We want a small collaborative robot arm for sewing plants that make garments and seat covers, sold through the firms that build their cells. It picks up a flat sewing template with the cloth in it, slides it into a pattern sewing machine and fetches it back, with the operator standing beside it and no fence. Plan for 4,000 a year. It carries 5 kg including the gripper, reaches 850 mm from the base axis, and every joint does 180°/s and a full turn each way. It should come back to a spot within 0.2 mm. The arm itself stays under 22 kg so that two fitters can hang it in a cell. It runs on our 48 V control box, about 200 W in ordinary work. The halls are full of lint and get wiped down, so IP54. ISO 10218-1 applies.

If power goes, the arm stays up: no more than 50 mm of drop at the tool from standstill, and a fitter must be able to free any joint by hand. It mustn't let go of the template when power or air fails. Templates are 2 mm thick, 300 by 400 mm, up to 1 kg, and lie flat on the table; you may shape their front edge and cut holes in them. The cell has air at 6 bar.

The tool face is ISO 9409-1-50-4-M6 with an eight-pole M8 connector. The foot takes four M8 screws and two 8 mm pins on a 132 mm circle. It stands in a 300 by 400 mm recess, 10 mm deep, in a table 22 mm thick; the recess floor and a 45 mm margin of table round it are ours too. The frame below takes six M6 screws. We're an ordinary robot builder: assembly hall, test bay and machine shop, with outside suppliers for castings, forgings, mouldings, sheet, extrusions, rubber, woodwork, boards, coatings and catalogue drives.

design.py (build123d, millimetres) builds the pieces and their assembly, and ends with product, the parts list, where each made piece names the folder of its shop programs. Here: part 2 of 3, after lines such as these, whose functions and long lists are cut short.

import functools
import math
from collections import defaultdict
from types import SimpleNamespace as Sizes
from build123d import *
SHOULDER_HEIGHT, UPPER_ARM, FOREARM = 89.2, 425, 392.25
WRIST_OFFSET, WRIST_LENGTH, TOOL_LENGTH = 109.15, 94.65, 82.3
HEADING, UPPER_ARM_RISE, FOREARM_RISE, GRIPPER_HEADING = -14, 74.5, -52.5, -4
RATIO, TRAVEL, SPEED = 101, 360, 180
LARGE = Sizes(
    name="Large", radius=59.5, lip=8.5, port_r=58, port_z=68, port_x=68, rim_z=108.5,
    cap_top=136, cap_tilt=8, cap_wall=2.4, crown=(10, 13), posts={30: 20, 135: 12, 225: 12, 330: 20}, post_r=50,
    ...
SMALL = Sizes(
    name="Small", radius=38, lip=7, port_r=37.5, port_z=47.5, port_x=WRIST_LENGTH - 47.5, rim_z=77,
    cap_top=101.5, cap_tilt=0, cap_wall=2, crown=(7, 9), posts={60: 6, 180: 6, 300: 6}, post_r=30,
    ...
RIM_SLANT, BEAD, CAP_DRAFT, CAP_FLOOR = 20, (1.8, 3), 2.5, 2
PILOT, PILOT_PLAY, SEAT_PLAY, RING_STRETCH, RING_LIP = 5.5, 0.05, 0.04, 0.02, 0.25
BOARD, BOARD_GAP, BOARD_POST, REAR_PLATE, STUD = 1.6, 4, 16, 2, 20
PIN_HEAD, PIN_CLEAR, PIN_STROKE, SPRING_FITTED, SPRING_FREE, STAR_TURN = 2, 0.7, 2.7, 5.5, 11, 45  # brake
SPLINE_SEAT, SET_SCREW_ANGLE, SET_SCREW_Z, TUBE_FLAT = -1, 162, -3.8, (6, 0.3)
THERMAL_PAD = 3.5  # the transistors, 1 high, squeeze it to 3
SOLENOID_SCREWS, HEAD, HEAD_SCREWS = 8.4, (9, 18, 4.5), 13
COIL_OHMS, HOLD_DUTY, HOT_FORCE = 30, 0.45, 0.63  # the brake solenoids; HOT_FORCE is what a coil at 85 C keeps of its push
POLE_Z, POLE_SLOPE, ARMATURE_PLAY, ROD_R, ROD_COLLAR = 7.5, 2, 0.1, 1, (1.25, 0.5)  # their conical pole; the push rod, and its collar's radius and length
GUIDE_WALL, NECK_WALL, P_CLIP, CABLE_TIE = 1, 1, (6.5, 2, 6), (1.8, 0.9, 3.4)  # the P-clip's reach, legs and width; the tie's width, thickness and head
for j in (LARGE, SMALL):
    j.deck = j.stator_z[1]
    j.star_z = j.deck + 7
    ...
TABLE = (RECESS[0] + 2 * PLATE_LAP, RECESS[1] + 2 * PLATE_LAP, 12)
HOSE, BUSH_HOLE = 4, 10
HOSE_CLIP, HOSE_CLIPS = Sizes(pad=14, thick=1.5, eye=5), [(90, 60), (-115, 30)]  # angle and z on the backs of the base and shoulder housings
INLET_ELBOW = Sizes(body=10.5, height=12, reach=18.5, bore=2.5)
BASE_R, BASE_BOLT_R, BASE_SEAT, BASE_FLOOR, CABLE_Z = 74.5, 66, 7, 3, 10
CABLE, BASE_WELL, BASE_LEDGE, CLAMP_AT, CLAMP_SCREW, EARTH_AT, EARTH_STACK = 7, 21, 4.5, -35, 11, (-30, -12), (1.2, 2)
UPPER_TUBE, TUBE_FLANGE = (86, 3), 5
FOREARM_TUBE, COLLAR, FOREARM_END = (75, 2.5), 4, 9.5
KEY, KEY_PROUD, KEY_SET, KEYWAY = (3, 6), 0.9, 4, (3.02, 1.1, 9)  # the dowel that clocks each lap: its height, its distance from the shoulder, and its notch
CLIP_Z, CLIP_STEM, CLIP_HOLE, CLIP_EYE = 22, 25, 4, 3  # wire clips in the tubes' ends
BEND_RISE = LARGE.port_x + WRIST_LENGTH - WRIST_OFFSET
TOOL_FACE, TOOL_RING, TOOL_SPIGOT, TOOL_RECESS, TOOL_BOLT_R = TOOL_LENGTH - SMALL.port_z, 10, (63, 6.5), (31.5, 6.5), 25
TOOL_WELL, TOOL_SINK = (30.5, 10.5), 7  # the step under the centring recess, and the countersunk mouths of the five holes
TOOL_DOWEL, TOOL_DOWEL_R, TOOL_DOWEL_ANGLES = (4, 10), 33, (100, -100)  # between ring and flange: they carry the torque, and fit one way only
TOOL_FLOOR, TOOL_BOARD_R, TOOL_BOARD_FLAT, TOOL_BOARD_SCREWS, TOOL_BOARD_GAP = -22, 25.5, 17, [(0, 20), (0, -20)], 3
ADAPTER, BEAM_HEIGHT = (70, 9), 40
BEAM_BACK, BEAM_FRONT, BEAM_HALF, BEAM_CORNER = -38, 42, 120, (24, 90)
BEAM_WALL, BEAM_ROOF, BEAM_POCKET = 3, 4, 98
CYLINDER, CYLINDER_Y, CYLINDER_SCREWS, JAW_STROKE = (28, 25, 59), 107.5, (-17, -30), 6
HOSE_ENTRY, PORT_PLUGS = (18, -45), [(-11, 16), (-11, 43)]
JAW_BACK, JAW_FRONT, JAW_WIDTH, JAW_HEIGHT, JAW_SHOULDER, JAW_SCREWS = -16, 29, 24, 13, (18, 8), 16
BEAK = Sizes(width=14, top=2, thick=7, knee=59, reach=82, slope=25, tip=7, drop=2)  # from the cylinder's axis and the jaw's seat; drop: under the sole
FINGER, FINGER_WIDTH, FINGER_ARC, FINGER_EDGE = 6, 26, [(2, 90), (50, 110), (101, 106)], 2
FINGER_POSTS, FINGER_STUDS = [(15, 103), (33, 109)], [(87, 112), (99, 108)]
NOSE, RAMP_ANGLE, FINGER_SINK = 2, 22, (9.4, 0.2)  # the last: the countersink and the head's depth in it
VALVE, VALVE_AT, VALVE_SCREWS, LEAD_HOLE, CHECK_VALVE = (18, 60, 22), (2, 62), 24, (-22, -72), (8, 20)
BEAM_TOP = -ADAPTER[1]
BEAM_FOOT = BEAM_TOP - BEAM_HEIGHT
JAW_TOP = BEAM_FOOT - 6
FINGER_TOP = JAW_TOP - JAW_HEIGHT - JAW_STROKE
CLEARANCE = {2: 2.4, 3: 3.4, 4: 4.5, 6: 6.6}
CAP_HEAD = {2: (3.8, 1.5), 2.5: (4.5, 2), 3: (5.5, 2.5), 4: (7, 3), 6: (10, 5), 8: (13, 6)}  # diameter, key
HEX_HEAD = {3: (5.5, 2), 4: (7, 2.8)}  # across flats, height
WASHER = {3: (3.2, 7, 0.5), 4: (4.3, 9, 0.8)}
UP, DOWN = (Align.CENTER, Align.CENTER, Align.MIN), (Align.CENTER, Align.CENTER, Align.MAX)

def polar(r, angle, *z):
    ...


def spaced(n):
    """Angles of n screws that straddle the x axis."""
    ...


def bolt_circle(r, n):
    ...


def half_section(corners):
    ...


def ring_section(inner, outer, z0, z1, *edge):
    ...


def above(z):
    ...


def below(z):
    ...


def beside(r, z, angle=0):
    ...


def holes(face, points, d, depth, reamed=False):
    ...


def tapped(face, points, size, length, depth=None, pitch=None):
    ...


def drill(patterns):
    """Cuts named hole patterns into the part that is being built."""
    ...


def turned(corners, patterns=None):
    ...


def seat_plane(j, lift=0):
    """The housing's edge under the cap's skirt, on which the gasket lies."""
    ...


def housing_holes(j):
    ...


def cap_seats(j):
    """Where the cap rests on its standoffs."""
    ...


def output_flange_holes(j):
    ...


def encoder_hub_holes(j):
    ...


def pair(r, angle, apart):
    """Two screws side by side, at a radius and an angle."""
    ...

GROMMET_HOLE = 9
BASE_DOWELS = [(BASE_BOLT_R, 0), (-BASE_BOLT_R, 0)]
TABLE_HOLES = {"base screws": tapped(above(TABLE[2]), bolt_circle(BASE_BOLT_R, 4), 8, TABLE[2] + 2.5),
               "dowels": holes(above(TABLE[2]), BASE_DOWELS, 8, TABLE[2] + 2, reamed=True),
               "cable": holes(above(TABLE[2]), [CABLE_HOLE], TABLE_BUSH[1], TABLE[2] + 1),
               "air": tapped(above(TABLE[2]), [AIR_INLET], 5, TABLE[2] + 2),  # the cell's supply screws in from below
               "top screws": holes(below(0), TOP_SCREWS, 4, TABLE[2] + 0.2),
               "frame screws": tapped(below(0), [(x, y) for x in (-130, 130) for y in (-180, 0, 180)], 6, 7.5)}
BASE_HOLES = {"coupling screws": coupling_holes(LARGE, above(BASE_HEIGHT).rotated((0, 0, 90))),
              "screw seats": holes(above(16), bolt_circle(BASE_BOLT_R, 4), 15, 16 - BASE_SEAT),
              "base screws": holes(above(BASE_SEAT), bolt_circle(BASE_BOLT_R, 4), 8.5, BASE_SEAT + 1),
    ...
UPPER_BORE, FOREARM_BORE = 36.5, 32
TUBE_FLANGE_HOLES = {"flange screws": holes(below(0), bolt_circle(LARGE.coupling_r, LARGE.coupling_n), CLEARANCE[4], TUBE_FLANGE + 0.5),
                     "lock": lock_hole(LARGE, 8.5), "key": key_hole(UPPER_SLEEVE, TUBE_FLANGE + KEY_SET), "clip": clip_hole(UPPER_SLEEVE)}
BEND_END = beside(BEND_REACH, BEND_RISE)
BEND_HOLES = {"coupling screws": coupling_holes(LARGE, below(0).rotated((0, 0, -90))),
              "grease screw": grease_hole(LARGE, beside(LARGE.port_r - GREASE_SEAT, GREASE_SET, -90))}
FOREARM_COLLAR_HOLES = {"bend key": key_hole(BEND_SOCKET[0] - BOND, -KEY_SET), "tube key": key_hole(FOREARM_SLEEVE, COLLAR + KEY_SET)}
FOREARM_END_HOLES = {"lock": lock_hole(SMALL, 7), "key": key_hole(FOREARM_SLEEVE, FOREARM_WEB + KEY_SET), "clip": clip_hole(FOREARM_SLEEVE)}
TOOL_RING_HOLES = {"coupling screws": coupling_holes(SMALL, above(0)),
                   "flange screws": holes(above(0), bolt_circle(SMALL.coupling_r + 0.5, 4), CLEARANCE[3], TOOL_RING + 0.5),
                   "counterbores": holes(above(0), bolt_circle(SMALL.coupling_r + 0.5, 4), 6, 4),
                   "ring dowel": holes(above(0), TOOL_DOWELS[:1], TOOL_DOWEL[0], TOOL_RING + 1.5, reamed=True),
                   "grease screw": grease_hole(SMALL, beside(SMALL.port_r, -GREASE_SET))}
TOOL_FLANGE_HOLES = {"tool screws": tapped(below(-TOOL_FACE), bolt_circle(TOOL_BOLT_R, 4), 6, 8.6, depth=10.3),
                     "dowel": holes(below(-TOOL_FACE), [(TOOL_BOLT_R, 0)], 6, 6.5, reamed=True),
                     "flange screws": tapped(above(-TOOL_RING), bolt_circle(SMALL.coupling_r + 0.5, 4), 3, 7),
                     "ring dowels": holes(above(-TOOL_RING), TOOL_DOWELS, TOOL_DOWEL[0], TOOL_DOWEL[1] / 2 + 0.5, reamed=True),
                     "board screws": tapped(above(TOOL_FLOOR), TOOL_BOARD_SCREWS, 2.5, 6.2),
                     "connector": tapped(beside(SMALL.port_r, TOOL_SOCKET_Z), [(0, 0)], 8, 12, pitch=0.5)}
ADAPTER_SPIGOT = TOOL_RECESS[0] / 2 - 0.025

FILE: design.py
ADAPTER_SECTION = [(10, BEAM_TOP - 4, 0.5), (15 - PILOT_PLAY, BEAM_TOP - 4, 0.5), (15 - PILOT_PLAY, BEAM_TOP), (ADAPTER[0] / 2, BEAM_TOP, 0.5), (ADAPTER[0] / 2, 0, 0.5),
                   (ADAPTER_SPIGOT, 0), (ADAPTER_SPIGOT, 4, 0.5), (10, 4, 0.5)]
ADAPTER_HOLES = {"tool screws": holes(above(0), bolt_circle(TOOL_BOLT_R, 4), CLEARANCE[6], ADAPTER[1] + 0.5),
                 "dowel": holes(above(0), [(0, -TOOL_BOLT_R)], 6, ADAPTER[1] + 0.5, reamed=True)}
BEAM_CEILING = BEAM_TOP - BEAM_ROOF
FINGER_POINTS = [(x, way * y) for way in (1, -1) for x, y in FINGER_POSTS]
VALVE_POINTS = [(VALVE_AT[0], VALVE_AT[1] + way * VALVE_SCREWS / 2) for way in (1, -1)]
CYLINDER_PORT = (72, -30)  # y, z in the front wall
VALVE_END = VALVE_AT[1] - VALVE[1] / 2
VALVE_INLET = Plane((VALVE_AT[0] - 4.5, VALVE_END, CYLINDER_PORT[1]), x_dir=(1, 0, 0), z_dir=(0, -1, 0))
BEAM_HOLES = {"tool screws": holes(above(BEAM_TOP), bolt_circle(TOOL_BOLT_R, 4), CLEARANCE[6], BEAM_ROOF + 0.5),
              "dowel": holes(above(BEAM_TOP), [(0, -TOOL_BOLT_R)], 6, BEAM_ROOF + 0.5, reamed=True),
              "valve screws": holes(above(BEAM_TOP), VALVE_POINTS, CLEARANCE[3], BEAM_ROOF + 0.5),
              "inlet and lead": holes(above(BEAM_TOP), [HOSE_ENTRY, LEAD_HOLE], BUSH_HOLE, BEAM_ROOF + 0.5),
              "finger screws": tapped(below(BEAM_FOOT), FINGER_POINTS, 4, 11.5),
              "cylinder screws": tapped(beside(BEAM_FRONT, 0), [(z, way * CYLINDER_Y) for way in (1, -1) for z in CYLINDER_SCREWS], 4, 8.5),
              "hoses": holes(beside(BEAM_FRONT, 0), [(CYLINDER_PORT[1], way * CYLINDER_PORT[0]) for way in (1, -1)], 10, BEAM_WALL + 0.5)}


def make_gripper_adapter():
    return turned(ADAPTER_SECTION, ADAPTER_HOLES)


def beam_outline(pocket=False):
    half = [(BEAM_FRONT, BEAM_HALF), (BEAM_CORNER[0], BEAM_HALF), (BEAM_BACK, BEAM_CORNER[1])]
    with BuildSketch() as outline:
        Polygon(*half, *[(x, -y) for x, y in half[::-1]], align=None)
        if pocket:
            offset(amount=-BEAM_WALL, kind=Kind.INTERSECTION)
            Rectangle(200, 2 * BEAM_POCKET, mode=Mode.INTERSECT)
        fillet(outline.vertices(), 9 if pocket else 2)
    return outline.sketch


def make_gripper_beam():
    with BuildPart() as beam:
        extrude(above(BEAM_FOOT) * beam_outline(), BEAM_HEIGHT)
        extrude(above(BEAM_FOOT) * beam_outline(pocket=True), BEAM_HEIGHT - BEAM_ROOF, mode=Mode.SUBTRACT)
        Cylinder(15, 2 * BEAM_HEIGHT, mode=Mode.SUBTRACT)
        drill(BEAM_HOLES)
    return beam.part


JAW_POINTS = [(way * JAW_SCREWS / 2, 0) for way in (1, -1)]
JAW_HOLES = {"jaw screws": holes(below(-JAW_HEIGHT), JAW_POINTS, CLEARANCE[4], JAW_HEIGHT + 0.5), "counterbores": holes(below(-JAW_HEIGHT), JAW_POINTS, 8, 5.5)}


def jaw_profile():
    """Seen from the side, by corners (x, z, radius): the seat, the shoulder in front of the cylinder, the arched beak and the sole."""
    (step, crest), root = JAW_SHOULDER, 4.5
    brow, tip, throat = BEAK.top - (BEAK.reach - BEAK.knee) * math.tan(math.radians(BEAK.slope)), -JAW_HEIGHT - BEAK.drop, BEAK.top - BEAK.thick
    corners = [(JAW_BACK, -JAW_HEIGHT, 3), (JAW_FRONT, -JAW_HEIGHT, 3), (JAW_FRONT, throat, root), (BEAK.knee, throat, 20), (BEAK.reach - BEAK.tip - 3, tip + 5, root),
               (BEAK.reach - BEAK.tip, tip, 2), (BEAK.reach, tip, 3), (BEAK.reach, brow, 4), (BEAK.knee, BEAK.top, 25), (JAW_FRONT, BEAK.top, root),
               (JAW_FRONT, crest, 1), (step, crest, 1), (step, 0, root), (JAW_BACK, 0, 1)]
    with BuildSketch(Plane.XZ) as profile:
        Polygon(*[corner[:2] for corner in corners], align=None)
        for x, z, radius in corners:
            fillet(profile.vertices().sort_by_distance((x, z, 0))[0], radius)
    return profile.sketch


def make_gripper_jaw():
    """Its sole clamps the template on the finger, and its beak turns down into a slot of the template, beyond the finger's tip."""
    with BuildPart() as jaw:
        extrude(jaw_profile(), JAW_WIDTH / 2, both=True)
        with Locations(*[(JAW_FRONT, side * (BEAK.width + JAW_WIDTH) / 2, 0) for side in (1, -1)]):
            Box(BEAK.reach, JAW_WIDTH, 3 * JAW_HEIGHT, align=(Align.MIN, Align.CENTER, Align.CENTER), mode=Mode.SUBTRACT)
        drill(JAW_HOLES)
    return jaw.part


def finger_outline(side):
    with BuildSketch() as outline:
        SlotArc(Edge.make_three_point_arc(*[(x, side * y) for x, y in FINGER_ARC]), FINGER_WIDTH)
    return outline.sketch


def finger_holes(side):
    return {"finger screws": holes(below(0), [(x, -side * y) for x, y in FINGER_POSTS], CLEARANCE[4], FINGER + 0.5),
            "studs": tapped(above(FINGER), [(x, side * y) for x, y in FINGER_STUDS], 3, FINGER + 1.5)}


def finger_ramp(side):
    x, y = FINGER_ARC[-1]
    return Plane((x + FINGER_WIDTH / 2, side * y, NOSE), z_dir=Vector(0, 0, 1).rotate(Axis.Y, RAMP_ANGLE))


def make_gripper_finger(side):
    """A bow with round ends. Its flat underside slides on the table, 
    and the two domed studs at its tip seat in holes of the template. side: 1 far, -1 near, its mirror image."""
    with BuildPart() as finger:
        extrude(finger_outline(side), FINGER, dir=(0, 0, 1))
        fillet(finger.edges().group_by(Axis.Z)[-1], FINGER_EDGE)
        split(bisect_by=finger_ramp(side), keep=Keep.BOTTOM)
        drill(finger_holes(side))
        with Locations(below(0)), Locations(*finger_holes(side)["finger screws"].points):
            Cone(0, FINGER_SINK[0] / 2, FINGER_SINK[0] / 2, align=DOWN, mode=Mode.SUBTRACT)
    return finger.part


# ---------------------------------------------------------------- bought parts

def make_cap_screw(size, length):
    head, key = CAP_HEAD[size]
    with BuildPart() as screw:
        revolve(half_section([(0, -length), (size / 2, -length, 0.12 * size), (size / 2, 0), (head / 2, 0), (head / 2, size, 0.1 * size), (0, size)]), Axis.Z)
        with BuildSketch(above(size)):
            RegularPolygon(key / 2, 6, major_radius=False)
        extrude(amount=-0.55 * size, mode=Mode.SUBTRACT)
    return screw.part


def make_six_lobe_screw(length, washer=0):
    """M3 with a T10 socket, and a captive sealing washer of that thickness."""
    head, top = CAP_HEAD[3][0] / 2, washer + 3
    seat = [(head + 0.15, 0), (head + 0.15, washer), (head, washer)] if washer else [(head, 0)]
    with BuildPart() as screw:
        revolve(half_section([(0, -length), (1.5, -length, 0.36), (1.5, 0), *seat, (head, top, 0.3), (0, top)]), Axis.Z)
        with BuildSketch(above(top)):
            Circle(1.4)
            with PolarLocations(1.55, 6):
                Circle(0.55, mode=Mode.SUBTRACT)
        extrude(amount=-1.3, mode=Mode.SUBTRACT)
    return screw.part


def make_countersunk_screw(size, length):
    with BuildPart() as screw:
        revolve(half_section([(0, -length), (size / 2, -length, 0.1 * size), (size / 2, -0.62 * size), (1.12 * size, 0), (0, 0)]), Axis.Z)
        with BuildSketch():
            RegularPolygon(0.31 * size, 6, major_radius=False)
        extrude(amount=-0.44 * size, mode=Mode.SUBTRACT)
    return screw.part


def make_button_screw(size, length):
    head, top = 0.95 * size, 0.55 * size
    with BuildPart() as screw:
        with BuildSketch(Plane.XZ):
            with BuildLine():
                Polyline((0.4 * head, top), (0, top), (0, -length), (size / 2, -length), (size / 2, 0), (head, 0), (head, 0.15 * top))
                RadiusArc((0.4 * head, top), (head, 0.15 * top), size)
            make_face()
        revolve(axis=Axis.Z)
        with BuildSketch(above(top)):
            RegularPolygon(0.32 * size, 6, major_radius=False)
        extrude(amount=-0.35 * size, mode=Mode.SUBTRACT)
    return screw.part


def make_wood_screw(size, length):
    with BuildPart() as screw:
        revolve(half_section([(0, -length), (size / 2, 1.2 * size - length), (size / 2, -size / 2), (size, 0), (0, 0)]), Axis.Z)
        with BuildSketch():
            for turn in (0, 90):
                Rectangle(size, 0.2 * size, rotation=turn)
        extrude(amount=-0.4 * size, mode=Mode.SUBTRACT)
    return screw.part


def make_hexagon_screw(size, length):
    with BuildPart() as screw:
        with BuildSketch():
            RegularPolygon(HEX_HEAD[size][0] / 2, 6, major_radius=False, rotation=30)
        extrude(amount=HEX_HEAD[size][1])
        Cylinder(size / 2, length, align=DOWN)
    return screw.part


def make_set_screw(size, length):
    with BuildPart() as screw:
        revolve(half_section([(0, -length), (size / 2, -length, 0.36), (size / 2, 0), (0, 0)]), Axis.Z)
        with BuildSketch():
            RegularPolygon(size / 4, 6, major_radius=False)
        extrude(amount=-size / 2, mode=Mode.SUBTRACT)
    return screw.part


def make_ring(bore, outside, height):
    return turned(ring_section(bore / 2, outside / 2, 0, height))


def make_dowel(d, length):
    edge = min(0.5, d / 10)
    return turned([(0, 0), (d / 2, 0, edge), (d / 2, length, edge), (0, length)])


def make_standoff(length, stud=0):
    with BuildPart() as standoff:
        with BuildSketch():
            RegularPolygon(2.5, 6, major_radius=False, rotation=30)
        extrude(amount=length)
        if stud:
            Cylinder(1.5, stud, align=DOWN)
        else:
            Cylinder(1.5, 7, align=UP, mode=Mode.SUBTRACT)
        with Locations((0, 0, length)):
            Cylinder(1.5, min(length - 1, 7), align=DOWN, mode=Mode.SUBTRACT)
    return standoff.part


def make_bearing_ring(bearing, outer):
    _, bore, outside, width = bearing
    race, ball = bore / 2 + 0.16 * (outside - bore) + 0.2 * outer, width / 4
    track = [(race, width / 2 - ball), (race + ball, width / 2), (race, width / 2 + ball)]
    back = outside / 2 - 0.015 if outer else bore / 2
    return turned([(back, 0, 0.25), (race, 0, 0.25), *track, (race, width, 0.25), (back, width, 0.25)])


def raceway(j, play):
    """The crossed rollers' vee, from the front to the back."""
    middle, half = (j.gear_z[0] + j.gear_z[1]) / 2, j.screw
    return [(j.spline_r + play, middle - half), (j.spline_r + play + half, middle), (j.spline_r + play, middle + half)]


def gear_screw_holes(j):
    return {"gear screws": holes(above(j.gear_z[1]), bolt_circle(j.gear_screw_r, j.gear_n), CLEARANCE[j.screw], j.gear_z[1] - j.gear_z[0])}


def make_gear_outer_ring(j):
    front, back = j.gear_z[0], j.gear_z[1] - j.brim
    return turned([(j.spline_r + 3.5, front), (j.gear_r, front, 0.3), (j.gear_r, back), (j.spline_r + 0.2, back), *raceway(j, 0.2)[::-1],
                   (j.spline_r + 0.2, front + 3), (j.spline_r + 3.5, front + 3)], gear_screw_holes(j))


def make_gear_seal(j):
    r, z = j.spline_r, j.gear_z[0]
    return turned([(r + 0.6, z), (r + 3.5, z), (r + 3.5, z + 3), (r + 2.6, z + 3), (r + 2.6, z + 1), (r + 1.2, z + 1), (r + 0.8, z + 2.6), (r, z + 2.3)])


def make_flexspline(j):
    front, back, r = j.spline_z[0] + 0.4, j.gear_z[1] - j.brim, j.pitch_r - 0.1
    return turned([(r - 0.5, front), (r, front), (r, back), (j.gear_r, back), (j.gear_r, j.gear_z[1], 0.5), (j.spline_r + 2, j.gear_z[1]),
                   (j.spline_r + 2, back + 0.5), (r - 0.5, back + 0.5, 0.3)], gear_screw_holes(j))


def spline_holes(j):
    return {"spline screws": tapped(below(j.spline_z[0]), bolt_circle(j.spline_screw_r, j.gear_n), j.screw, 2 * j.screw)}


def make_circular_spline(j):
    """The toothed ring with the main bearing's inner ring."""
    (front, back), end = j.spline_z, j.gear_z[1] - j.brim - 1
    return turned([(j.pitch_r, front), (j.spline_r, front, 0.4), *raceway(j, 0), (j.spline_r, end), (j.pitch_r + 1.5, end), (j.pitch_r + 1.5, back), (j.pitch_r, back)],
                  spline_holes(j))


def make_wave_generator(j):
    front, back, r = j.spline_z[0] + 0.5, j.spline_z[1] + 0.5, j.pitch_r - 0.7
    return turned([(j.cam_bore / 2, front, 0.3), (0.8 * r, front), (0.8 * r, front + 1), (r - 1, front + 1), (r - 1, front), (r, front), (r, back), (r - 1, back),
                   (r - 1, back - 1), (0.8 * r, back - 1), (0.8 * r, back), (j.cam_bore / 2, back, 0.4)])


def make_stator(j):
    with BuildPart() as stack:
        revolve(half_section(ring_section(j.gap_r, j.stator_r - 0.02, *j.stator_z, 0.2)), Axis.Z)
        with Locations((0, 0, j.stator_z[0])), PolarLocations(j.gap_r, 18):
            Box(2.4, 1.2, j.deck - j.stator_z[0], align=UP, mode=Mode.SUBTRACT)
    return stack.part


def make_windings(j):
    with BuildPart() as windings:
        for z in (j.stator_z[0] - j.winding, j.deck):
            revolve(half_section(ring_section(j.gap_r + 1.3, j.stator_r - j.stator_rim, z, z + j.winding, 1)), Axis.Z)
        with Locations((0, 0, j.stator_z[0] - j.winding), (0, 0, j.deck + j.winding)), PolarLocations(j.gap_r, 18):
            Box(j.stator_r, 1, j.winding * 0.6, mode=Mode.SUBTRACT)
    return windings.part


def make_magnet_ring(j):
    with BuildPart() as rotor:
        revolve(half_section(ring_section(j.rotor_bore / 2, j.gap_r - 0.6, j.stator_z[0] - 2, j.deck + 2, 0.3)), Axis.Z)
        with Locations((0, 0, j.deck)), PolarLocations(j.gap_r - 0.6, 20):
            Box(4, 0.5, j.deck, mode=Mode.SUBTRACT)
    return rotor.part


def make_wave_washer(j):
    outside, strip, waves = j.washer
    rise = (j.wave + 0.4 - strip) / 2
    rims = [Edge.make_spline([polar(d / 2, a, rise - 0.2 + rise * math.cos(math.radians(waves * a))) for a in range(0, 360, 15)], periodic=True)
            for d in (j.star_bore + 0.4, outside)]
    with BuildPart() as washer:
        add(Solid.extrude(Face.make_surface_from_curves(*rims), Vector(0, 0, strip)))
    return washer.part


def make_circlip(j):
    groove, thick = j.clip
    with BuildPart() as clip:
        with BuildSketch():
            with Locations((-0.5, 0)):
                Circle(groove / 2 + 1.8 * thick)
            with Locations((groove / 2 + 2, 2.8), (groove / 2 + 2, -2.8)):
                Circle(2.2)
                Circle(1, mode=Mode.SUBTRACT)
            Circle(groove / 2, mode=Mode.SUBTRACT)
            with Locations((groove / 2, 0)):
                Rectangle(12, 2, mode=Mode.SUBTRACT)
        extrude(amount=thick)
    return clip.part


SOLENOID_HOLES = {"screws": tapped(below(0), pair(0, 0, SOLENOID_SCREWS), 2, 3, depth=3)}


def pole_face(j):
    """The cone on which the armature seats, from the push rod outward."""
    return [(ROD_R, POLE_Z), (j.armature / 2, POLE_Z + POLE_SLOPE * (j.armature / 2 - ROD_R))]


def make_solenoid_frame(j):
    """The flux enters the armature from the side, in the rear plate's bore, so that only the fixed pole pulls on it."""
    deep, wide, high = j.solenoid
    with BuildPart() as frame:
        Box(deep, wide, high, align=UP)
        with Locations((0, 0, 3.5)):
            Box(deep, wide - 2, high - 5, align=UP, mode=Mode.SUBTRACT)
        revolve(half_section([(ROD_R, 0), *pole_face(j), (j.armature / 2, 0)]), Axis.Z)
        with Locations((0, 0, high)):
            Hole(j.armature / 2 + ARMATURE_PLAY, 2)
        Hole(ROD_R + 0.05)
        drill(SOLENOID_HOLES)
    return frame.part


def make_solenoid_coil(j):
    return turned(ring_section(j.armature / 2 + ARMATURE_PLAY, j.solenoid[0] / 2 - 0.05, 3.5, j.solenoid[2] - 1.5))


def make_solenoid_plunger(j):
    """The armature's end is the release button; with the coil off, the rod's collar stops under the frame."""
    tip, button = j.star_z - PIN_CLEAR - j.plate_z - j.plate, j.solenoid[2] + 1
    collar = ring_section(ROD_R, ROD_COLLAR[0], -PIN_STROKE - ROD_COLLAR[1], -PIN_STROKE)
    return turned([(0, tip), (ROD_R, tip), *collar, *pole_face(j), (j.armature / 2, button), (0, button)])


HEAD_HOLES = {"screws": tapped(above(0), pair(0, 0, HEAD_SCREWS), 2, 4, depth=4)}


def make_read_head():
    with BuildPart() as head:
        Box(*HEAD, align=DOWN)
        chamfer(head.edges().filter_by(Axis.Z), 1.5)
        drill(HEAD_HOLES)
    return head.part


def make_grommet(bore, hole, panel):
    return turned([(bore / 2, -1.2, 0.4), (hole / 2 + 1.5, -1.2, 0.5), (hole / 2 + 1.5, 0), (hole / 2, 0), (hole / 2, panel), (hole / 2 + 1.5, panel),
                   (hole / 2 + 1.5, panel + 1.2, 0.5), (bore / 2, panel + 1.2, 0.4)])


def make_bush(bore, hole, depth):
    shank, collar = hole / 2 + 0.2, hole / 2 + 1.5
    return turned([(bore / 2, -depth, 0.4), (shank, -depth, 0.5), (shank, 0), (collar, 0), (collar, 1.2, 0.5), (bore / 2, 1.2, 0.4)])


def make_split_grommet(j):
    """Slit to go round the threaded wires; a cable tie draws its neck shut on them."""
    bore, lip = j.bundle / 2, REAR_PLATE + 1.2
    top = lip + j.neck
    with BuildPart() as grommet:
        add(make_grommet(j.bundle + 2 * NECK_WALL, GROMMET_HOLE, REAR_PLATE))
        revolve(half_section([(bore + NECK_WALL, 0), (bore + 2.5 * NECK_WALL, 0), (bore + NECK_WALL, top - CABLE_TIE[2]), (bore + NECK_WALL, top), (bore, top, 0.4),
                              (bore, top - CABLE_TIE[2])]), Axis.Z)
        Box(GROMMET_HOLE, 0.1, 2 * top, align=(Align.MAX, Align.CENTER, Align.CENTER), mode=Mode.SUBTRACT)
    return grommet.part


def make_grommet_tie(j):
    (width, thick, head), r = CABLE_TIE, j.bundle / 2 + NECK_WALL - 0.1
    with BuildPart() as tie:
        Cylinder(r + thick, width)
        with Locations((-r - 0.3 - head / 2, 0)):
            Box(head, head, head)
        Hole(r)
    return tie.part


def make_shaft_bush(j):
    """A bell mouth in each end of the output tube, in which the wires turn freely"""
    bore, shank, collar = j.tube_bore / 2 - GUIDE_WALL, j.tube_bore / 2 + 0.07, j.tube_bore / 2 + 0.9
    with BuildPart() as bush:
        revolve(half_section([(bore, -1), (collar, -1), (collar, 0), (shank, 0), (shank, 5, 0.3), (bore, 5, 0.5)]), Axis.Z)
        fillet(bush.edges().group_by(Axis.Z)[0].sort_by(SortBy.LENGTH)[0], 1.5)
    return bush.part


def make_p_clip(j):
    """A nylon P-clip: the origin is on its screw, under its legs, and its eye lies along y."""
    reach, legs, width = P_CLIP
    with BuildPart() as clip:
        with BuildSketch(Plane.XZ):
            with Locations((reach, 0)):
                Rectangle(reach + width / 2, legs, align=(Align.MAX, Align.MIN))
            with Locations((reach, (j.bundle + legs) / 2)):
                Circle((j.bundle + legs) / 2)
                Circle(j.bundle / 2, mode=Mode.SUBTRACT)
        extrude(amount=width / 2, both=True)
        Hole(CLEARANCE[3] / 2)
    return clip.part


def make_wire_clip():
    """A barbed peg, a stem and an eye along x."""
    with BuildPart() as clip:
        revolve(half_section([(0, -3), (CLIP_HOLE / 2 + 0.07, -3, 0.5), (CLIP_HOLE / 2 + 0.07, 0.2), (3.5, 0.2), (3.5, 1.4), (1.5, 2.4), (1.5, CLIP_STEM), (0, CLIP_STEM)]), Axis.Z)
        with Locations(beside(0, CLIP_STEM)):
            Cylinder(CLIP_EYE / 2 + 1.2, 5)
            Cylinder(CLIP_EYE / 2, 5, mode=Mode.SUBTRACT)
    return clip.part


def make_cable_clamp():
    """A steel P-clip: the origin is on its screw, under its legs."""
    with BuildPart() as clamp:
        with BuildSketch(Plane.XZ):
            with Locations((4.5, 0)):
                Rectangle(CLAMP_SCREW + 4.5, 2, align=(Align.MAX, Align.MIN))
            with Locations((-CLAMP_SCREW, CABLE_Z - BASE_LEDGE)):
                Circle(CABLE / 2 + 1)
                Circle(CABLE / 2 + 0.01, mode=Mode.SUBTRACT)
        extrude(amount=4, both=True)
        Hole(CLEARANCE[4] / 2)
    return clamp.part


def make_thermal_pad(j):
    with BuildPart() as pad:
        Box(*j.pad[2:], THERMAL_PAD, align=UP)
    return pad.part


def make_blanking_plug():
    floor = TOOL_WELL[1] - TOOL_FACE
    return turned([(0, floor - 0.6), (3, floor - 0.6), (3.5, floor - 1.2), (6, floor - 1.2, 0.5), (6, floor), (4.15, floor), (4.15, floor + 3, 0.5), (0, floor + 3)])


def make_tool_socket():
    with BuildPart() as socket:
        revolve(half_section([(0, -9), (4, -9), (4, 7, 0.4), (3, 7), (3, 3), (0, 3)]), Axis.Z)
        with Locations((0, 0, 3), *[polar(1.9, a, 3) for a in spaced(7)]):
            Cylinder(0.3, 3.5, align=UP)
    return socket.part


def make_tool_plug():
    with BuildPart() as plug:
        revolve(half_section([(4, 2), (5, 2, 0.3), (5, 9), (4.5, 9), (4.5, 18, 1.5), (0, 18), (0, 7), (4, 7)]), Axis.Z)
        with Locations(beside(0, 13, 90)):
            Cone(3.8, 2.8, 22, align=UP)
    return plug.part


def make_cylinder_body():
    """Guided air cylinder: the origin is the middle of its lower face."""
    deep, wide, high = CYLINDER
    with BuildPart() as body:
        Box(deep, wide, high, align=UP)
        chamfer(body.edges().filter_by(Axis.Z), 1)
        with Locations(*[(x, y, 0) for x in (-7, 7) for y in (wide / 2, -wide / 2)]):  # sensor slots
            Box(3, 5, high, align=UP, mode=Mode.SUBTRACT)
        with Locations((0, 6.5, 0), (0, -6.5, 0)):
            Cylinder(3.05, 48, align=UP, mode=Mode.SUBTRACT)
        ports = [Plane((x, side * wide / 2, z), x_dir=(1, 0, 0), z_dir=(0, -side, 0)) for x, z in PORT_PLUGS for side in (1, -1)]
        with BuildSketch(*ports):  # the spare ports, shut by sunk socket plugs
            Circle(1.8)
        extrude(amount=0.5, mode=Mode.SUBTRACT)
        with BuildSketch(*ports):
            RegularPolygon(1, 6, major_radius=False)
        extrude(amount=2.5, mode=Mode.SUBTRACT)
        drill({"screws": holes(beside(deep / 2, -BEAM_FOOT), [(z, 0) for z in CYLINDER_SCREWS], CLEARANCE[4], deep),
               "counterbores": holes(beside(deep / 2, -BEAM_FOOT), [(z, 0) for z in CYLINDER_SCREWS], 8, 5)})
    return body.part


SLIDE_HOLES = {"jaw screws": tapped(below(JAW_TOP - BEAM_FOOT), JAW_POINTS, 4, 6, depth=6)}


def make_cylinder_slide():
    with BuildPart() as slide:
        Box(CYLINDER[0] - 2, CYLINDER[1] - 1, BEAM_FOOT - JAW_TOP, align=DOWN)
        with Locations((0, 6.5, 0), (0, -6.5, 0)):
            Cylinder(3, 46, align=UP)
        drill(SLIDE_HOLES)
    return slide.part


VALVE_HOLES = {"screws": tapped(above(BEAM_CEILING), VALVE_POINTS, 3, 6), "inlet": tapped(VALVE_INLET, [(0, 0)], 5, 5)}


def make_valve():
    with BuildPart() as valve:
        with Locations((*VALVE_AT, BEAM_CEILING)):
            Box(*VALVE, align=DOWN)
        chamfer(valve.edges().filter_by(Axis.Y), 1)
        drill(VALVE_HOLES)
    return valve.part


def make_check_valve():
    across, length = CHECK_VALVE
    with BuildPart() as fitting:
        revolve(half_section([(0, -4), (2.5, -4, 0.4), (2.5, 0), (across / 2 - 0.1, 0), (across / 2 - 0.1, length, 0.5), (0, length)]), Axis.Z)
        with BuildSketch():
            RegularPolygon(across / 2, 6, major_radius=False, rotation=30)
        extrude(amount=5)
    return fitting.part


def make_inlet_elbow():
    """A push-in elbow: the origin is under its hexagon, and the hose goes in from +x."""
    e = INLET_ELBOW
    with BuildPart() as elbow:
        revolve(half_section([(0, -4), (2.5, -4, 0.4), (2.5, 4), (e.body / 2, 4), (e.body / 2, e.height + e.body / 2, 2), (0, e.height + e.body / 2)]), Axis.Z)
        with BuildSketch():
            RegularPolygon(4, 6, major_radius=False)
        extrude(amount=4)
        with Locations(beside(0, e.height)):
            add(turned([(0, 0), (4.8, 0), (4.8, e.reach - 2, 0.6), (3, e.reach - 2), (3, e.reach - 1), (4, e.reach - 1), (4, e.reach, 0.3), (0, e.reach)]))
            Cylinder(e.bore / 2, e.reach, align=UP, mode=Mode.SUBTRACT)
        with Locations((0, 0, e.height + 2)):
            Cylinder(e.bore / 2 + 0.1, 2 * e.height, align=DOWN, mode=Mode.SUBTRACT)
    return elbow.part


def make_hose_clip():
    """A self-adhesive saddle for a large barrel, on +x, with an eye along the barrel's axis"""
    c, r = HOSE_CLIP, LARGE.radius
    with BuildPart() as clip:
        with BuildSketch():
            Circle(r + c.thick)
            Rectangle(2 * r, c.pad, align=(Align.MIN, Align.CENTER), mode=Mode.INTERSECT)
            Rectangle(r + c.eye, HOSE, align=(Align.MIN, Align.CENTER))
            with Locations((r + c.eye, 0)):
                Circle(HOSE / 2 + 1.2)
                Circle(HOSE / 2, mode=Mode.SUBTRACT)
            Circle(r, mode=Mode.SUBTRACT)
        extrude(amount=c.pad / 2, both=True)
    return clip.part


def make_hose_strap(tube, width):
    """A band round a tube, with a second loop on +x that is drawn tight on the air hose."""
    eye = tube / 2 + 1 + HOSE / 2
    with BuildPart() as strap:
        with BuildSketch():
            Circle(tube / 2 + 1)
            with Locations((eye, 0)):
                Circle(HOSE / 2 + 1.2)
                Circle(HOSE / 2, mode=Mode.SUBTRACT)
            Circle(tube / 2, mode=Mode.SUBTRACT)
        extrude(amount=width / 2, both=True)
    return strap.part


# ---------------------------------------------------------------- the pose

def frame(origin, x, z):
    return Plane(origin, x_dir=x, z_dir=z).location


def point(place, *xyz):
    return (place * Pos(*xyz)).position


def way(place, *xyz):
    return point(place, *xyz) - place.position


UPWARD, OUTWARD, ASIDE = Vector(0, 0, 1), Vector(polar(1, HEADING)), Vector(polar(1, HEADING + 90))
UPPER_WAY, FOREARM_WAY = (OUTWARD.rotate(Axis((0, 0, 0), -ASIDE), rise) for rise in (UPPER_ARM_RISE, FOREARM_RISE))

BASE_CENTRE = UPWARD * (TABLE[2] + SHOULDER_HEIGHT)
SHOULDER_CENTRE = BASE_CENTRE + ASIDE * (LARGE.port_x + LARGE.port_z)
ELBOW_CENTRE = SHOULDER_CENTRE + UPPER_WAY * UPPER_ARM
BEND_CENTRE = ELBOW_CENTRE - ASIDE * (LARGE.port_z + BEND_RISE)
WRIST_1_CENTRE = BEND_CENTRE + FOREARM_WAY * FOREARM
WRIST_2_CENTRE = WRIST_1_CENTRE + ASIDE * WRIST_LENGTH
WRIST_3_CENTRE = WRIST_2_CENTRE + OUTWARD * WRIST_LENGTH


def axis(name, j, centre, cap, port, grease, housing, output):
    """A module in the arm: the ways in which its cap, its port and its flange's grease hole look, and the links that carry housing and output."""
    origin = centre - cap * j.port_z
    return Sizes(name=name, j=j, centre=centre, cap=cap, at=frame(origin, port, cap), out=frame(origin, grease, cap), housing=housing, output=output)


LINKS = ["base", "turret", "upper arm", "forearm", "wrist 1 link", "wrist 2 link", "hand"]
AXES = [axis("base", LARGE, BASE_CENTRE, UPWARD, ASIDE, Vector(0, 1, 0), "turret", "base"),
        axis("shoulder", LARGE, SHOULDER_CENTRE, ASIDE, UPPER_WAY, UPWARD, "upper arm", "turret"),
        axis("elbow", LARGE, ELBOW_CENTRE, ASIDE, -UPPER_WAY, ASIDE.cross(FOREARM_WAY), "upper arm", "forearm"),
        axis("wrist 1", SMALL, WRIST_1_CENTRE, -ASIDE, -FOREARM_WAY, -OUTWARD, "forearm", "wrist 1 link"),
        axis("wrist 2", SMALL, WRIST_2_CENTRE, -OUTWARD, -ASIDE, UPWARD, "wrist 1 link", "wrist 2 link"),
        axis("wrist 3", SMALL, WRIST_3_CENTRE, UPWARD, -OUTWARD, Vector(polar(1, GRIPPER_HEADING - 90)), "wrist 2 link", "hand")]
ON_TABLE, FLIP = Pos(0, 0, TABLE[2]), Rot(180, 0, 0)
BEND_AT = frame(ELBOW_CENTRE - ASIDE * LARGE.port_z, FOREARM_WAY, -ASIDE)
TOOL_AT = AXES[5].out
GRIPPER_AT = TOOL_AT * Pos(0, 0, -TOOL_FACE) * Rot(0, 0, 90)
# The last strap holds the hose on top of the forearm: the cap of wrist 3 sweeps past its side
STRAPS = [frame(SHOULDER_CENTRE + UPPER_WAY * along, ASIDE - OUTWARD * back, UPPER_WAY) for along, back in ((135, 0.6), (300, 1.2))] + \
         [frame(BEND_CENTRE + FOREARM_WAY * along, FOREARM_WAY.cross(ASIDE) + ASIDE * side, FOREARM_WAY) for along, side in ((160, 1.2), (318, 0.3))]
HOSE_CLIPS_AT = [m.at * Pos(0, 0, z) * Rot(0, 0, angle) for m, (angle, z) in zip(AXES, HOSE_CLIPS)]

places, bodies, joins = defaultdict(list), {link: [] for link in LINKS}, []
joints, couples, drives, stops, springs, followers = [], [], [], [], [], []


def put(piece, body, *locations):
    """Places copies of a piece on a body, and gives their names."""
    names = [f"{piece}-{len(places[piece]) + k + 1}" for k in range(len(locations))]
    places[piece] += locations
    bodies.setdefault(body, []).extend(names)
    return names


def copies(piece, shape):
    return [place * shape for place in places[piece]]


def on_holes(place, pattern, lift=0):
    return [place * pattern.face.location * Pos(*p, lift) for p in pattern.points]


def step(names, source=None, travel=150, **more):
    return {"put": names, **({"from": source, "travel": travel} if source else {}), **more}


def group(name, steps, source, **more):
    return [{"group": name, "steps": steps}, step(["@" + name], source, **more)]


def join(first, second, how):
    joins.extend([a, b, how] for a in first for b in second)


def port(m):
    return m.at * beside(m.j.port_x, m.j.port_z).location


def module(m):
    """Places the pieces of one joint, lists how they move, and gives the steps that build it."""
    j, at, out, rear, front = m.j, m.at, m.out, m.cap, -m.cap
    rotor, pin_body, plunger_body = (f"{m.name} {part}" for part in ("rotor", "brake pin", "brake plunger"))
    width = j.bearing[3]

    def fixed(piece, *local):
        return put(piece.format(j.name), m.housing, *[at * p for p in local or [Pos()]])

    def driven(piece, *local):
        return put(piece.format(j.name), m.output, *[out * p for p in local or [Pos()]])

    def spinning(piece, z=0, angle=0):
        return put(piece.format(j.name), rotor, at * Pos(0, 0, z) * Rot(0, 0, angle))

    def spot(r, angle, z):
        return Rot(0, 0, angle) * Pos(r, 0, z)

    def on_posts(z, angles=j.posts):
        return [spot(j.post_r, a, z) for a in angles]

    # Gear, shaft and motor
    m.case = fixed("{} housing")
    ring, flexspline, spline, cam = fixed("{} main bearing"), fixed("{} flexspline"), driven("{} circular spline"), spinning("{} wave generator")
    seal, shaft = fixed("{} lip seal"), spinning("{} motor shaft")
    front_bearing = spinning("{} shaft bearing inner", j.spline_z[0] - width) + driven("{} shaft bearing outer", Pos(0, 0, j.spline_z[0] - width))
    rear_bearing = spinning("{} shaft bearing inner", j.gear_z[1]) + fixed("{} shaft bearing outer", Pos(0, 0, j.gear_z[1]))
    stator, m.windings, magnets, hub = fixed("{} stator"), fixed("{} windings"), spinning("{} rotor"), spinning("{} rotor hub")
    gear_screws = fixed("{} gear screw", *on_holes(Pos(0, 0, j.gear_z[0] - j.gear_z[1]), housing_holes(j)["gear screws"]))
    flange, m.slide_ring = driven("{} output flange"), fixed("{} slide ring")
    front_bush, rear_bush = driven("{} shaft bush", Pos(0, 0, -j.boss[1])), driven("{} shaft bush", Pos(0, 0, j.ring_z + 2) * FLIP)
    tube = put(f"{j.name} output tube", m.output, at * Rot(0, 0, SET_SCREW_ANGLE))
    spline_screws = driven("{} spline screw", *on_holes(Pos(), output_flange_holes(j)["counterbores"], -PILOT - SPLINE_SEAT))

    # Brake: the spring lifts the pin's head into the star, the solenoid holds it down.
    # The phosphated, greased star slips on its hub at 150 N m of joint torque, 25 N m in the wrist. It is listed with the rotor
    washer, star = spinning("{} wave washer", j.star_z - j.wave), spinning("{} brake star", j.star_z, j.pin_angle + STAR_TURN)
    clip, disc = spinning("{} snap ring", j.star_z + j.star), spinning("{} code disc", j.disc_z)
    spring_at, solenoid_at = (spot(j.pin_r, j.pin_angle, z) for z in (j.deck - j.pin_hole, j.plate_z + j.plate))
    spring, pin = fixed(f"{j.brake} spring", spring_at), put(f"{j.brake} pin", pin_body, at * spring_at * Pos(0, 0, SPRING_FITTED))
    solenoid, m.coil = fixed("{} solenoid frame", solenoid_at), fixed("{} solenoid coil", solenoid_at)
    plunger = put(f"{j.name} solenoid plunger", plunger_body, at * solenoid_at)

    # Mounting plate, board, encoders and rear plate
    posts, plate = fixed("{} plate standoff", *on_posts(j.deck)), fixed("{} mounting plate", Pos(0, 0, j.plate_z))
    studs = fixed("Stud", *on_posts(j.plate_z - 5 + STUD))
    tube_bearing = driven("{} tube bearing inner", Pos(0, 0, j.plate_z)) + fixed("{} tube bearing outer", Pos(0, 0, j.plate_z))
    solenoid_screws = fixed(f"Screw M2x{j.plate + 2}", *[Pos(*p, j.plate_z) * FLIP for p in pair(j.pin_r, j.pin_angle, SOLENOID_SCREWS)])
    m.head = fixed("Motor encoder head", spot(j.disc_r - 2, j.head_angle, j.plate_z))
    head_screws = fixed("Screw M2x6", *[Pos(*p, j.plate_z + j.plate) for p in pair(j.disc_r - 2, j.head_angle, HEAD_SCREWS)])
    pad, spacers = fixed("{} thermal pad", Pos(*j.pad[:2], j.plate_z + j.plate)), fixed("Board spacer", *on_posts(j.plate_z + j.plate))
    m.board, m.board_posts = fixed("{} drive board", Pos(0, 0, j.board_z)), fixed("{} board standoff", *on_posts(j.board_z + BOARD))
    encoder_at = at * spot(0, SET_SCREW_ANGLE, j.ring_z)
    encoder_hub, encoder_ring = put(f"{j.name} encoder hub", m.output, encoder_at), put(f"{j.name} encoder ring", m.output, encoder_at)
    set_screw = put("Set screw", m.output, *on_holes(encoder_at, encoder_hub_holes(j)["set screw"], -TUBE_FLAT[1]))
    m.rear_plate, m.grommet = fixed("{} rear plate", Pos(0, 0, j.rear_z)), fixed("{} grommet", Pos(0, 0, j.rear_z))
    m.tie = fixed("{} grommet tie", Pos(0, 0, j.grip_z))
    m.reader = fixed("Output encoder head", spot(j.ring_r - 1, j.reader_angle, j.rear_z))
    reader_screws = fixed("Screw M2x5", *[Pos(*p, j.rear_z + REAR_PLATE) for p in pair(j.ring_r - 1, j.reader_angle, HEAD_SCREWS)])
    cap_posts = [name for a, post in j.posts.items() for name in fixed(f"Cap standoff {post} mm", *on_posts(j.rear_z + REAR_PLATE, [a]))]
    m.closing = [step(fixed("{} cap gasket", seat_plane(j).location), rear), step(fixed("{} cap"), rear),
                 step(fixed("Cap screw", *[seat * Pos(0, 0, CAP_FLOOR) for seat in cap_seats(j)]), rear, 30)]

    # The front bearing floats in the flange and the tube slides in its bearing, so that flange and mounting plate come off with their screws
    for first, second, how in [(stator, m.case, "glue"), (magnets + disc, hub, "glue"), (cam + hub + front_bearing[:1] + rear_bearing[:1], shaft, "press"),
                               (rear_bearing[1:], m.case, "glue"), (tube_bearing[1:], plate, "glue"),
                               (flange, tube, "glue"), (front_bush, flange + tube, "press"), (rear_bush, tube, "press"), (encoder_ring, encoder_hub, "glue"), (pad, plate, "glue"),
                               (clip, hub, "snap"), (m.grommet, m.rear_plate, "snap"), (m.tie, m.grommet, "tie")]:
        join(first, second, how)

    inner, outer = sorted((m.housing, m.output), key=LINKS.index)
    joints.append({"name": m.name, "type": "hinge", "on": inner, "moves": outer, "at": m.centre, "axis": rear, "range": [-TRAVEL, TRAVEL]})
    joints.append({"name": rotor, "type": "hinge", "on": m.housing, "moves": rotor, "at": m.centre, "axis": rear})
    couples.append({"follows": rotor, "drive": m.name, "ratio": RATIO if outer == m.output else -RATIO, "between": cam + (spline if outer == m.output else flexspline), "unit": True})
    drives.append({"joint": m.name, "by": stator + magnets, "rated": j.rated, "peak": j.peak, "speed": SPEED, "brake": True})
    for body in (plunger_body, pin_body):
        joints.append({"name": body, "type": "slide", "on": m.housing, "moves": body, "at": (at * spring_at).position, "axis": rear, "range": [0, PIN_STROKE]})
    followers.append({"joint": pin_body, "between": pin + plunger, "toward": 1})
    # Hot, the solenoid pulls in with 1.8 times and holds with twice the spring's force; rated is the hot holding force, peak the cold one
    drives.append({"joint": plunger_body, "by": m.coil + plunger, "rated": round(HOT_FORCE * j.push[1], 2), "peak": j.push[1], "speed": 100})
    stops.extend({"joint": plunger_body, "at": end, "between": plunger + solenoid} for end in (0, PIN_STROKE))
    springs.append({"copy": spring[0], "from": [m.housing, (at * spring_at).position], "to": [pin_body, point(at * spring_at, 0, 0, SPRING_FITTED)]})

    return [step(m.case), step(stator + m.windings, rear),
            *group(f"{m.name} gear", [step(ring + flexspline + seal + spline + cam), step(shaft, rear), step(front_bearing, front), step(rear_bearing, rear)], front),
            step(gear_screws, front), step(spring, rear), step(pin, rear),
            # The hub is pressed on while the shaft's front end is free to stand on an anvil, so that no bearing takes the force
            *group(f"{m.name} rotor set", [step(hub), step(magnets, front), step(washer, rear), step(star, rear), step(clip, rear), step(disc, rear)], rear),
            step(m.slide_ring, front), *group(f"{m.name} output", [step(flange), step(tube, rear), step(front_bush, front), step(rear_bush, rear)], front), step(spline_screws, front),
            step(posts, rear), step(studs, rear),
            *group(f"{m.name} plate set", [step(plate), step(tube_bearing, rear), step(solenoid + m.coil + plunger, rear), step(solenoid_screws, front),
                                           step(m.head, front), step(head_screws, rear), step(pad, rear)], rear),
            step(spacers, rear), step(m.board, rear),
            *group(f"{m.name} encoder", [step(encoder_hub), step(encoder_ring, rear)], rear), step(m.board_posts, rear),
            *group(f"{m.name} rear set", [step(m.rear_plate), step(m.reader, front), step(reader_screws, rear)], rear),
            # A gauge over the tube's end places the read head; the hub is slid up to a 0.5 feeler under it and locked.
            # What run-out remains is mapped against the motor's encoder when the joint is run in
            step(set_screw, way(encoder_at, 1, 0, 0), 8), step(cap_posts, rear),
            # The wires are drawn straight through the open shaft, and their grips are then closed round them, on marks on the sleeve
            step(m.grommet, rear, 10), step(m.tie, in_place="tied")]


def p_clip(m):
    """Grips a joint's wires on its output flange, where the next link closes blind and leaves no way to a tie."""
    seat = m.out * Rot(0, 0, m.j.p_clip[1]) * Pos(m.j.p_clip[0], 0, -PILOT) * FLIP
    m.p_clip = put(f"{m.j.name} P-clip", m.output, seat)
    return [step(m.p_clip, -m.cap, 10), step(put("Screw M3x6", m.output, seat * Pos(0, 0, P_CLIP[1])), -m.cap, 20)]


def coupling(j, place, body):
    """The hexagon screws of a coupling with their washers, preset in the part that lies under the keyholed flange.
    After the twist an open spanner tightens them from the side, with the slide ring pushed back: M4 to 2.4 N m, M3 to 1 N m."""
    steps, source = [], way(place, 0, 0, 1)
    for angle in spaced(j.coupling_n):
        seat = place * Rot(0, 0, angle) * Pos(j.coupling_r, 0, j.flange)
        screw, washer = put(f"{j.name} coupling screw", body, seat * Pos(0, 0, WASHER[j.screw][2])), put(f"{j.name} coupling washer", body, seat)
        steps += group(f"{screw[0]} with washer", [step(screw), step(washer, -source, 20)], source, travel=20)
    return steps


def twist(j, place, sign=-1):
    return {"turn": {"at": place.position, "axis": way(place, 0, 0, 1), "angle": sign * j.twist}}


def lock(j, place, patterns, body):
    """The grease screw, which enters the pilot only when the coupling is twisted home."""
    seat = on_holes(place, patterns["grease screw"])[0]
    return step(put("Grease screw" if j is SMALL else "Large grease screw", body, seat), way(seat, 0, 0, 1), 25)


def lock_port(m):
    return lock(m.j, m.at, housing_holes(m.j), m.housing)


def key(place, pattern, sleeve, body):
    seat = on_holes(place, pattern, KEY_PROUD - KEY[1])[0]
    dowel = put("Key dowel", body, seat)
    join(dowel, sleeve, "press")
    return step(dowel, way(seat, 0, 0, 1), 10)


def wire_clip(m, bore, sleeve):
    """Holds a tube's wires just outside a joint's side port."""
    m.clip, m.clip_at = put("Wire clip", m.housing, port(m) * beside(-bore, CLIP_Z).location), point(port(m), CLIP_STEM - bore, 0, CLIP_Z)
    join(m.clip, sleeve, "press")
    return step(m.clip, m.cap, 8)


def flat_ring(j, place, body, seat):
    """The rubber ring that is stretched over a coupling's gap."""
    ring = put(f"{j.name} flat ring", body, place)
    join(ring, seat, "press")
    return step(ring, in_place="opened")


def close_gap(m):
    return flat_ring(m.j, m.at, m.housing, m.slide_ring)


def tube_screws(m):
    along = way(m.at, 1, 0, 0)
    return [step(put("Screw M4x12", "upper arm", seat), path=[along * 20, (seat.position - port(m).position) * 3])
            for seat in on_holes(m.at, housing_holes(LARGE)["coupling screws"], TUBE_FLANGE)]


def gripper():
    at, hand = GRIPPER_AT, Sizes(cylinders=[])
    forward, hand.beam, hand.valve = way(at, 1, 0, 0), put("Gripper beam", "hand", at), put("Valve", "hand", at)
    hand.grommet = put("Lead bush", "hand", at * Pos(*LEAD_HOLE, BEAM_TOP))
    bushes = hand.grommet + put("Hose bush", "hand", at * Pos(*HOSE_ENTRY, BEAM_TOP))
    join(bushes, hand.beam, "press")
    steps = [step(hand.beam), step(bushes, UPWARD),
             *group("valve", [step(hand.valve), step(put("Check valve", "hand", at * VALVE_INLET.location), way(at, 0, -1, 0))], -UPWARD),
             step(put("Screw M3x8", "hand", *on_holes(at, BEAM_HOLES["valve screws"])), UPWARD)]
    for side, name in ((-1, "near jaw"), (1, "far jaw")):
        foot = at * Pos(BEAM_FRONT + CYLINDER[0] / 2, side * CYLINDER_Y, BEAM_FOOT)
        jaw_at, posts = foot * Pos(0, 0, JAW_TOP - BEAM_FOOT), [at * Pos(x, side * y, FINGER_TOP) for x, y in FINGER_POSTS]
        body, slide, jaw = put("Cylinder body", "hand", foot), put("Cylinder slide", name, foot), put("Gripper jaw", name, jaw_at)
        finger_at = at * Pos(0, 0, FINGER_TOP - FINGER)
        finger = put("Gripper finger" if side > 0 else "Near gripper finger", "hand", finger_at)
        studs = put("Finger stud", "hand", *on_holes(finger_at, finger_holes(side)["studs"]))
        screws = put("Screw M4x30", "hand", *[at * Pos(0, side * CYLINDER_Y, 0) * beside(BEAM_FRONT + CYLINDER[0] - 5, z).location for z in CYLINDER_SCREWS])
        grommet = put("Hose grommet", "hand", at * Pos(0, side * CYLINDER_PORT[0], 0) * beside(BEAM_FRONT - BEAM_WALL, CYLINDER_PORT[1]).location)
        join(grommet, hand.beam, "snap")
        steps += [step(grommet, forward), step(body + slide, forward), step(screws, forward), step(jaw, -UPWARD),
                  step(put("Screw M4x12", name, *on_holes(jaw_at, JAW_HOLES["counterbores"], -JAW_HOLES["counterbores"].depth)), -UPWARD),
                  step(put("Finger spacer", "hand", *posts), -UPWARD), *group(f"finger of the {name}", [step(finger), step(studs, UPWARD, 20)], -UPWARD),
                  step(put("Screw M4x40", "hand", *[p * Pos(0, 0, FINGER_SINK[1] - FINGER) * FLIP for p in posts]), -UPWARD)]
        joints.append({"name": name, "type": "slide", "on": "hand", "moves": name, "at": foot.position, "axis": -UPWARD, "range": [0, JAW_STROKE]})
        drives.append({"joint": name, "by": body + slide, "rated": 70, "peak": 90, "speed": 100})
        stops.extend([{"joint": name, "at": 0, "between": slide + body}, {"joint": name, "at": JAW_STROKE, "between": jaw + finger}])
        hand.cylinders += body
    adapter, dowel = put("Gripper adapter", "hand", at), put("Tool dowel", "hand", at * Pos(0, -TOOL_BOLT_R, BEAM_CEILING))
    join(dowel, adapter, "press")
    hand.steps = [*group("adapter", [step(adapter), step(dowel, UPWARD)], -UPWARD, travel=20), *group("gripper", steps, None, path=[-UPWARD * 30, forward * 250]),
                  step(put("Screw M6x20", "hand", *[at * Pos(*p, BEAM_CEILING) * FLIP for p in bolt_circle(TOOL_BOLT_R, 4)]), -UPWARD, 60)]
    return hand


def arm():
    """Places every piece, and gives the order of assembly from the table outward."""
    base, shoulder, elbow, wrist_1, wrist_2, wrist_3 = AXES
    built = {m.name: module(m) for m in AXES}
    for m in (base, wrist_3):
        built[m.name] += p_clip(m)

    table, foot = put("Table plate", "base", Pos()), put("Base", "base", ON_TABLE)
    dowels, sleeve = put("Base dowel", "base", *[Pos(*p, 2) for p in BASE_DOWELS]), put("Cable sleeve", "base", ON_TABLE * beside(LARGE.pilot_r + 4, CABLE_Z, -90).location)
    bushes = put("Table bush", "base", *on_holes(Pos(), TABLE_HOLES["cable"]))
    clamp_at, earth_at = on_holes(ON_TABLE, BASE_HOLES["clamp and earth"])
    join(dowels + bushes, table, "press")
    join(sleeve, foot, "press")
    top, inlet = put("Table top", "base", Pos()), put("Inlet elbow", "base", *on_holes(Pos(), TABLE_HOLES["air"]))
    order = [step(table), step(dowels + bushes, UPWARD), step(inlet, UPWARD), step(top, UPWARD),
             step(put("Table top screw", "base", *on_holes(Pos(), TABLE_HOLES["top screws"])), -UPWARD), step(foot, UPWARD), step(sleeve, (0, -1, 0)),
             step(put("Base screw", "base", *on_holes(ON_TABLE, BASE_HOLES["base screws"])), UPWARD),
             step(put("Cable clamp", "base", clamp_at) + put("Earth washer", "base", earth_at), UPWARD),
             step(put("Screw M4x6", "base", *on_holes(ON_TABLE, BASE_HOLES["clamp and earth"], EARTH_STACK[1])), UPWARD)]
    for m, screw in ((base, lock(LARGE, ON_TABLE, BASE_HOLES, "base")), (shoulder, lock_port(base))):
        order += [*coupling(LARGE, m.out, m.output), *group(f"{m.name} joint", built[m.name], m.cap, **twist(LARGE, m.out)), screw, close_gap(m)]

    tube = put("Upper tube", "upper arm", port(shoulder) * Pos(0, 0, TUBE_FLANGE))
    upper = [step(tube)]
    for m in (shoulder, elbow):
        flange = put("Tube flange", "upper arm", port(m))
        join(flange, tube, "glue")
        upper += group(f"{m.name} flange", [step(flange), key(port(m), TUBE_FLANGE_HOLES["key"], flange, "upper arm"), wire_clip(m, UPPER_BORE, flange)], way(port(m), 0, 0, -1))
    order += [*group("upper tube", upper, UPPER_WAY), lock_port(shoulder), *tube_screws(shoulder),
              *group("elbow joint", built["elbow"], UPPER_WAY), lock_port(elbow), *tube_screws(elbow)]

    mouth = BEND_AT * BEND_END.location
    bend, collar = put("Elbow bend", "forearm", BEND_AT), put("Forearm collar", "forearm", mouth)
    tube, end = put("Forearm tube", "forearm", mouth * Pos(0, 0, COLLAR)), put("Forearm end", "forearm", port(wrist_1))
    join(collar, bend + tube, "glue")
    join(end, tube, "glue")
    forearm = [step(bend), *group("collar", [step(collar), *(key(mouth, hole, collar, "forearm") for hole in FOREARM_COLLAR_HOLES.values())], FOREARM_WAY), step(tube, FOREARM_WAY),
               *group("forearm end", [step(end), key(port(wrist_1), FOREARM_END_HOLES["key"], end, "forearm"), wire_clip(wrist_1, FOREARM_BORE, end)], FOREARM_WAY)]
    order += [*group("forearm", forearm + coupling(LARGE, elbow.out, "forearm"), -ASIDE, **twist(LARGE, elbow.out, 1)), lock(LARGE, BEND_AT, BEND_HOLES, "forearm"), close_gap(elbow)]

    band = put("Forearm slide ring", "forearm", port(wrist_1) * below(SMALL.lip - 0.1).location)
    for m, under, rings in ((wrist_1, port(wrist_1), [step(band, in_place="opened"), flat_ring(SMALL, port(wrist_1), "forearm", band)]),
                            (wrist_2, wrist_1.out, [close_gap(wrist_1)]), (wrist_3, wrist_2.out, [close_gap(wrist_2)])):
        order += [*group(f"{m.name} joint", built[m.name] + coupling(SMALL, under, m.housing), way(under, 0, 0, -1), travel=60, **twist(SMALL, under, 1)), lock_port(m), *rings]

    socket_at, board_z = on_holes(TOOL_AT, TOOL_FLANGE_HOLES["connector"])[0], TOOL_FLOOR + TOOL_BOARD_GAP
    flange, plug, outward = put("Tool flange", "hand", TOOL_AT), put("Blanking plug", "hand", TOOL_AT), way(TOOL_AT, 1, 0, 0)
    dowels = put("Ring dowel", "hand", *on_holes(TOOL_AT, TOOL_FLANGE_HOLES["ring dowels"], -TOOL_DOWEL[1] / 2))
    join(plug + dowels, flange, "press")
    tool = [step(flange), step(dowels, UPWARD), step(plug, -UPWARD), step(put("Tool socket", "hand", socket_at), outward),
            step(put("Tool board spacer", "hand", *on_holes(TOOL_AT, TOOL_FLANGE_HOLES["board screws"])), UPWARD),
            step(put("Tool board", "hand", TOOL_AT * Pos(0, 0, board_z)), UPWARD),
            step(put("Tool board screw", "hand", *on_holes(TOOL_AT, TOOL_FLANGE_HOLES["board screws"], TOOL_BOARD_GAP + BOARD)), UPWARD),
            step(put("Tool ring", "hand", TOOL_AT), UPWARD),
            step(put("Screw M3x12", "hand", *on_holes(TOOL_AT, TOOL_RING_HOLES["counterbores"], -TOOL_RING_HOLES["counterbores"].depth)), UPWARD),
            *coupling(SMALL, TOOL_AT, "hand")]
    order += [*group("tool flange", tool, -UPWARD, travel=40, **twist(SMALL, TOOL_AT, 1)), lock(SMALL, TOOL_AT, TOOL_RING_HOLES, "hand"), close_gap(wrist_3)]
    order += [closing for m in AXES for closing in m.closing] + gripper().steps + [step(put("Tool plug", "hand", socket_at), outward, 20)]

    for piece, link, tube, straps in (("Upper arm tie", "upper arm", "Upper tube-1", STRAPS[:2]), ("Forearm tie", "forearm", "Forearm tube-1", STRAPS[2:3]),
                                      ("Forearm strap", "forearm", "Forearm tube-1", STRAPS[3:])):
        names = put(piece, link, *straps)
        join(names, [tube], "tie")
        order.append(step(names, in_place="tied"))
    for m, at in zip(AXES, HOSE_CLIPS_AT):
        clip = put("Hose clip", m.housing, at)
        join(clip, m.case, "glue")
        order.append(step(clip, way(at, 1, 0, 0), 20))
    return order


# ---------------------------------------------------------------- wiring
# Rails: +48 V, 6 A (12 A for seconds), from the control box through the base cable and from board to board, in AWG20 as far as wrist 1.
# The box isolates it from the mains, fuses it with 8 A and burns the braking energy. +48V_F lies behind a board's own slow fuse: 6.3 A for a large
# joint's bridge, 4 A for a wrist joint and the AWG24 (PTFE, 5 A) that goes on from it, 1 A for the tool board. A clamp diode blows the fuse of a swapped pair.
# Each drive board makes +12 V, 0.6 A and +3.3 V, 0.2 A (two processors, encoders). The tool board makes +24 V, 0.6 A.
# Stop: the drives first slow the arm (category 1), then the box cuts the rail and the brake pins rise. On each board the second processor switches
# +12V_ON (gate drivers and brake) and the first the brake's return, so that either can stop its joint, also while a falling arm feeds the rail.
# Brake: the first processor gives the coil 12 V, 0.4 A for 0.2 s, then chops it at 20 kHz to HOLD_DUTY over the freewheel diode: 0.18 A, 1 W, under 20 K of rise.
# On each drive board: J1, J3 power and bus through the hollow shaft; J2, J4 power and bus through the side port; J5 motor; J6 brake;
# J7 motor encoder; J8 output encoder. The gripper's valve shuts the jaws on a pulse from tool output 0 and opens them on one from output 1;
# without power it stays as it is, and the check valve keeps the air in the cylinders.
# Earth and screen end in the base; each board bleeds its housing's static charge to 0 V.

def socket(m, ref):
    spades = m.j is LARGE and ref in ("J1", "J2")
    return {"board": m.board[0], "ref": ref, "fitted_in_place": ref in ("J1", "J3"), "keyed": "by lead length and colour", **({"by": "spade 4.8", "out": m.cap} if spades else {})}


def over(m, ref, height):
    return point(m.at, *m.j.sockets[ref][:2], m.j.board_z + BOARD + height)


def lead(copy, place, at, out, row):
    return {"on": copy[0], "by": "lead", "at": point(place, *at), "out": way(place, *out), "row": way(place, *row)}
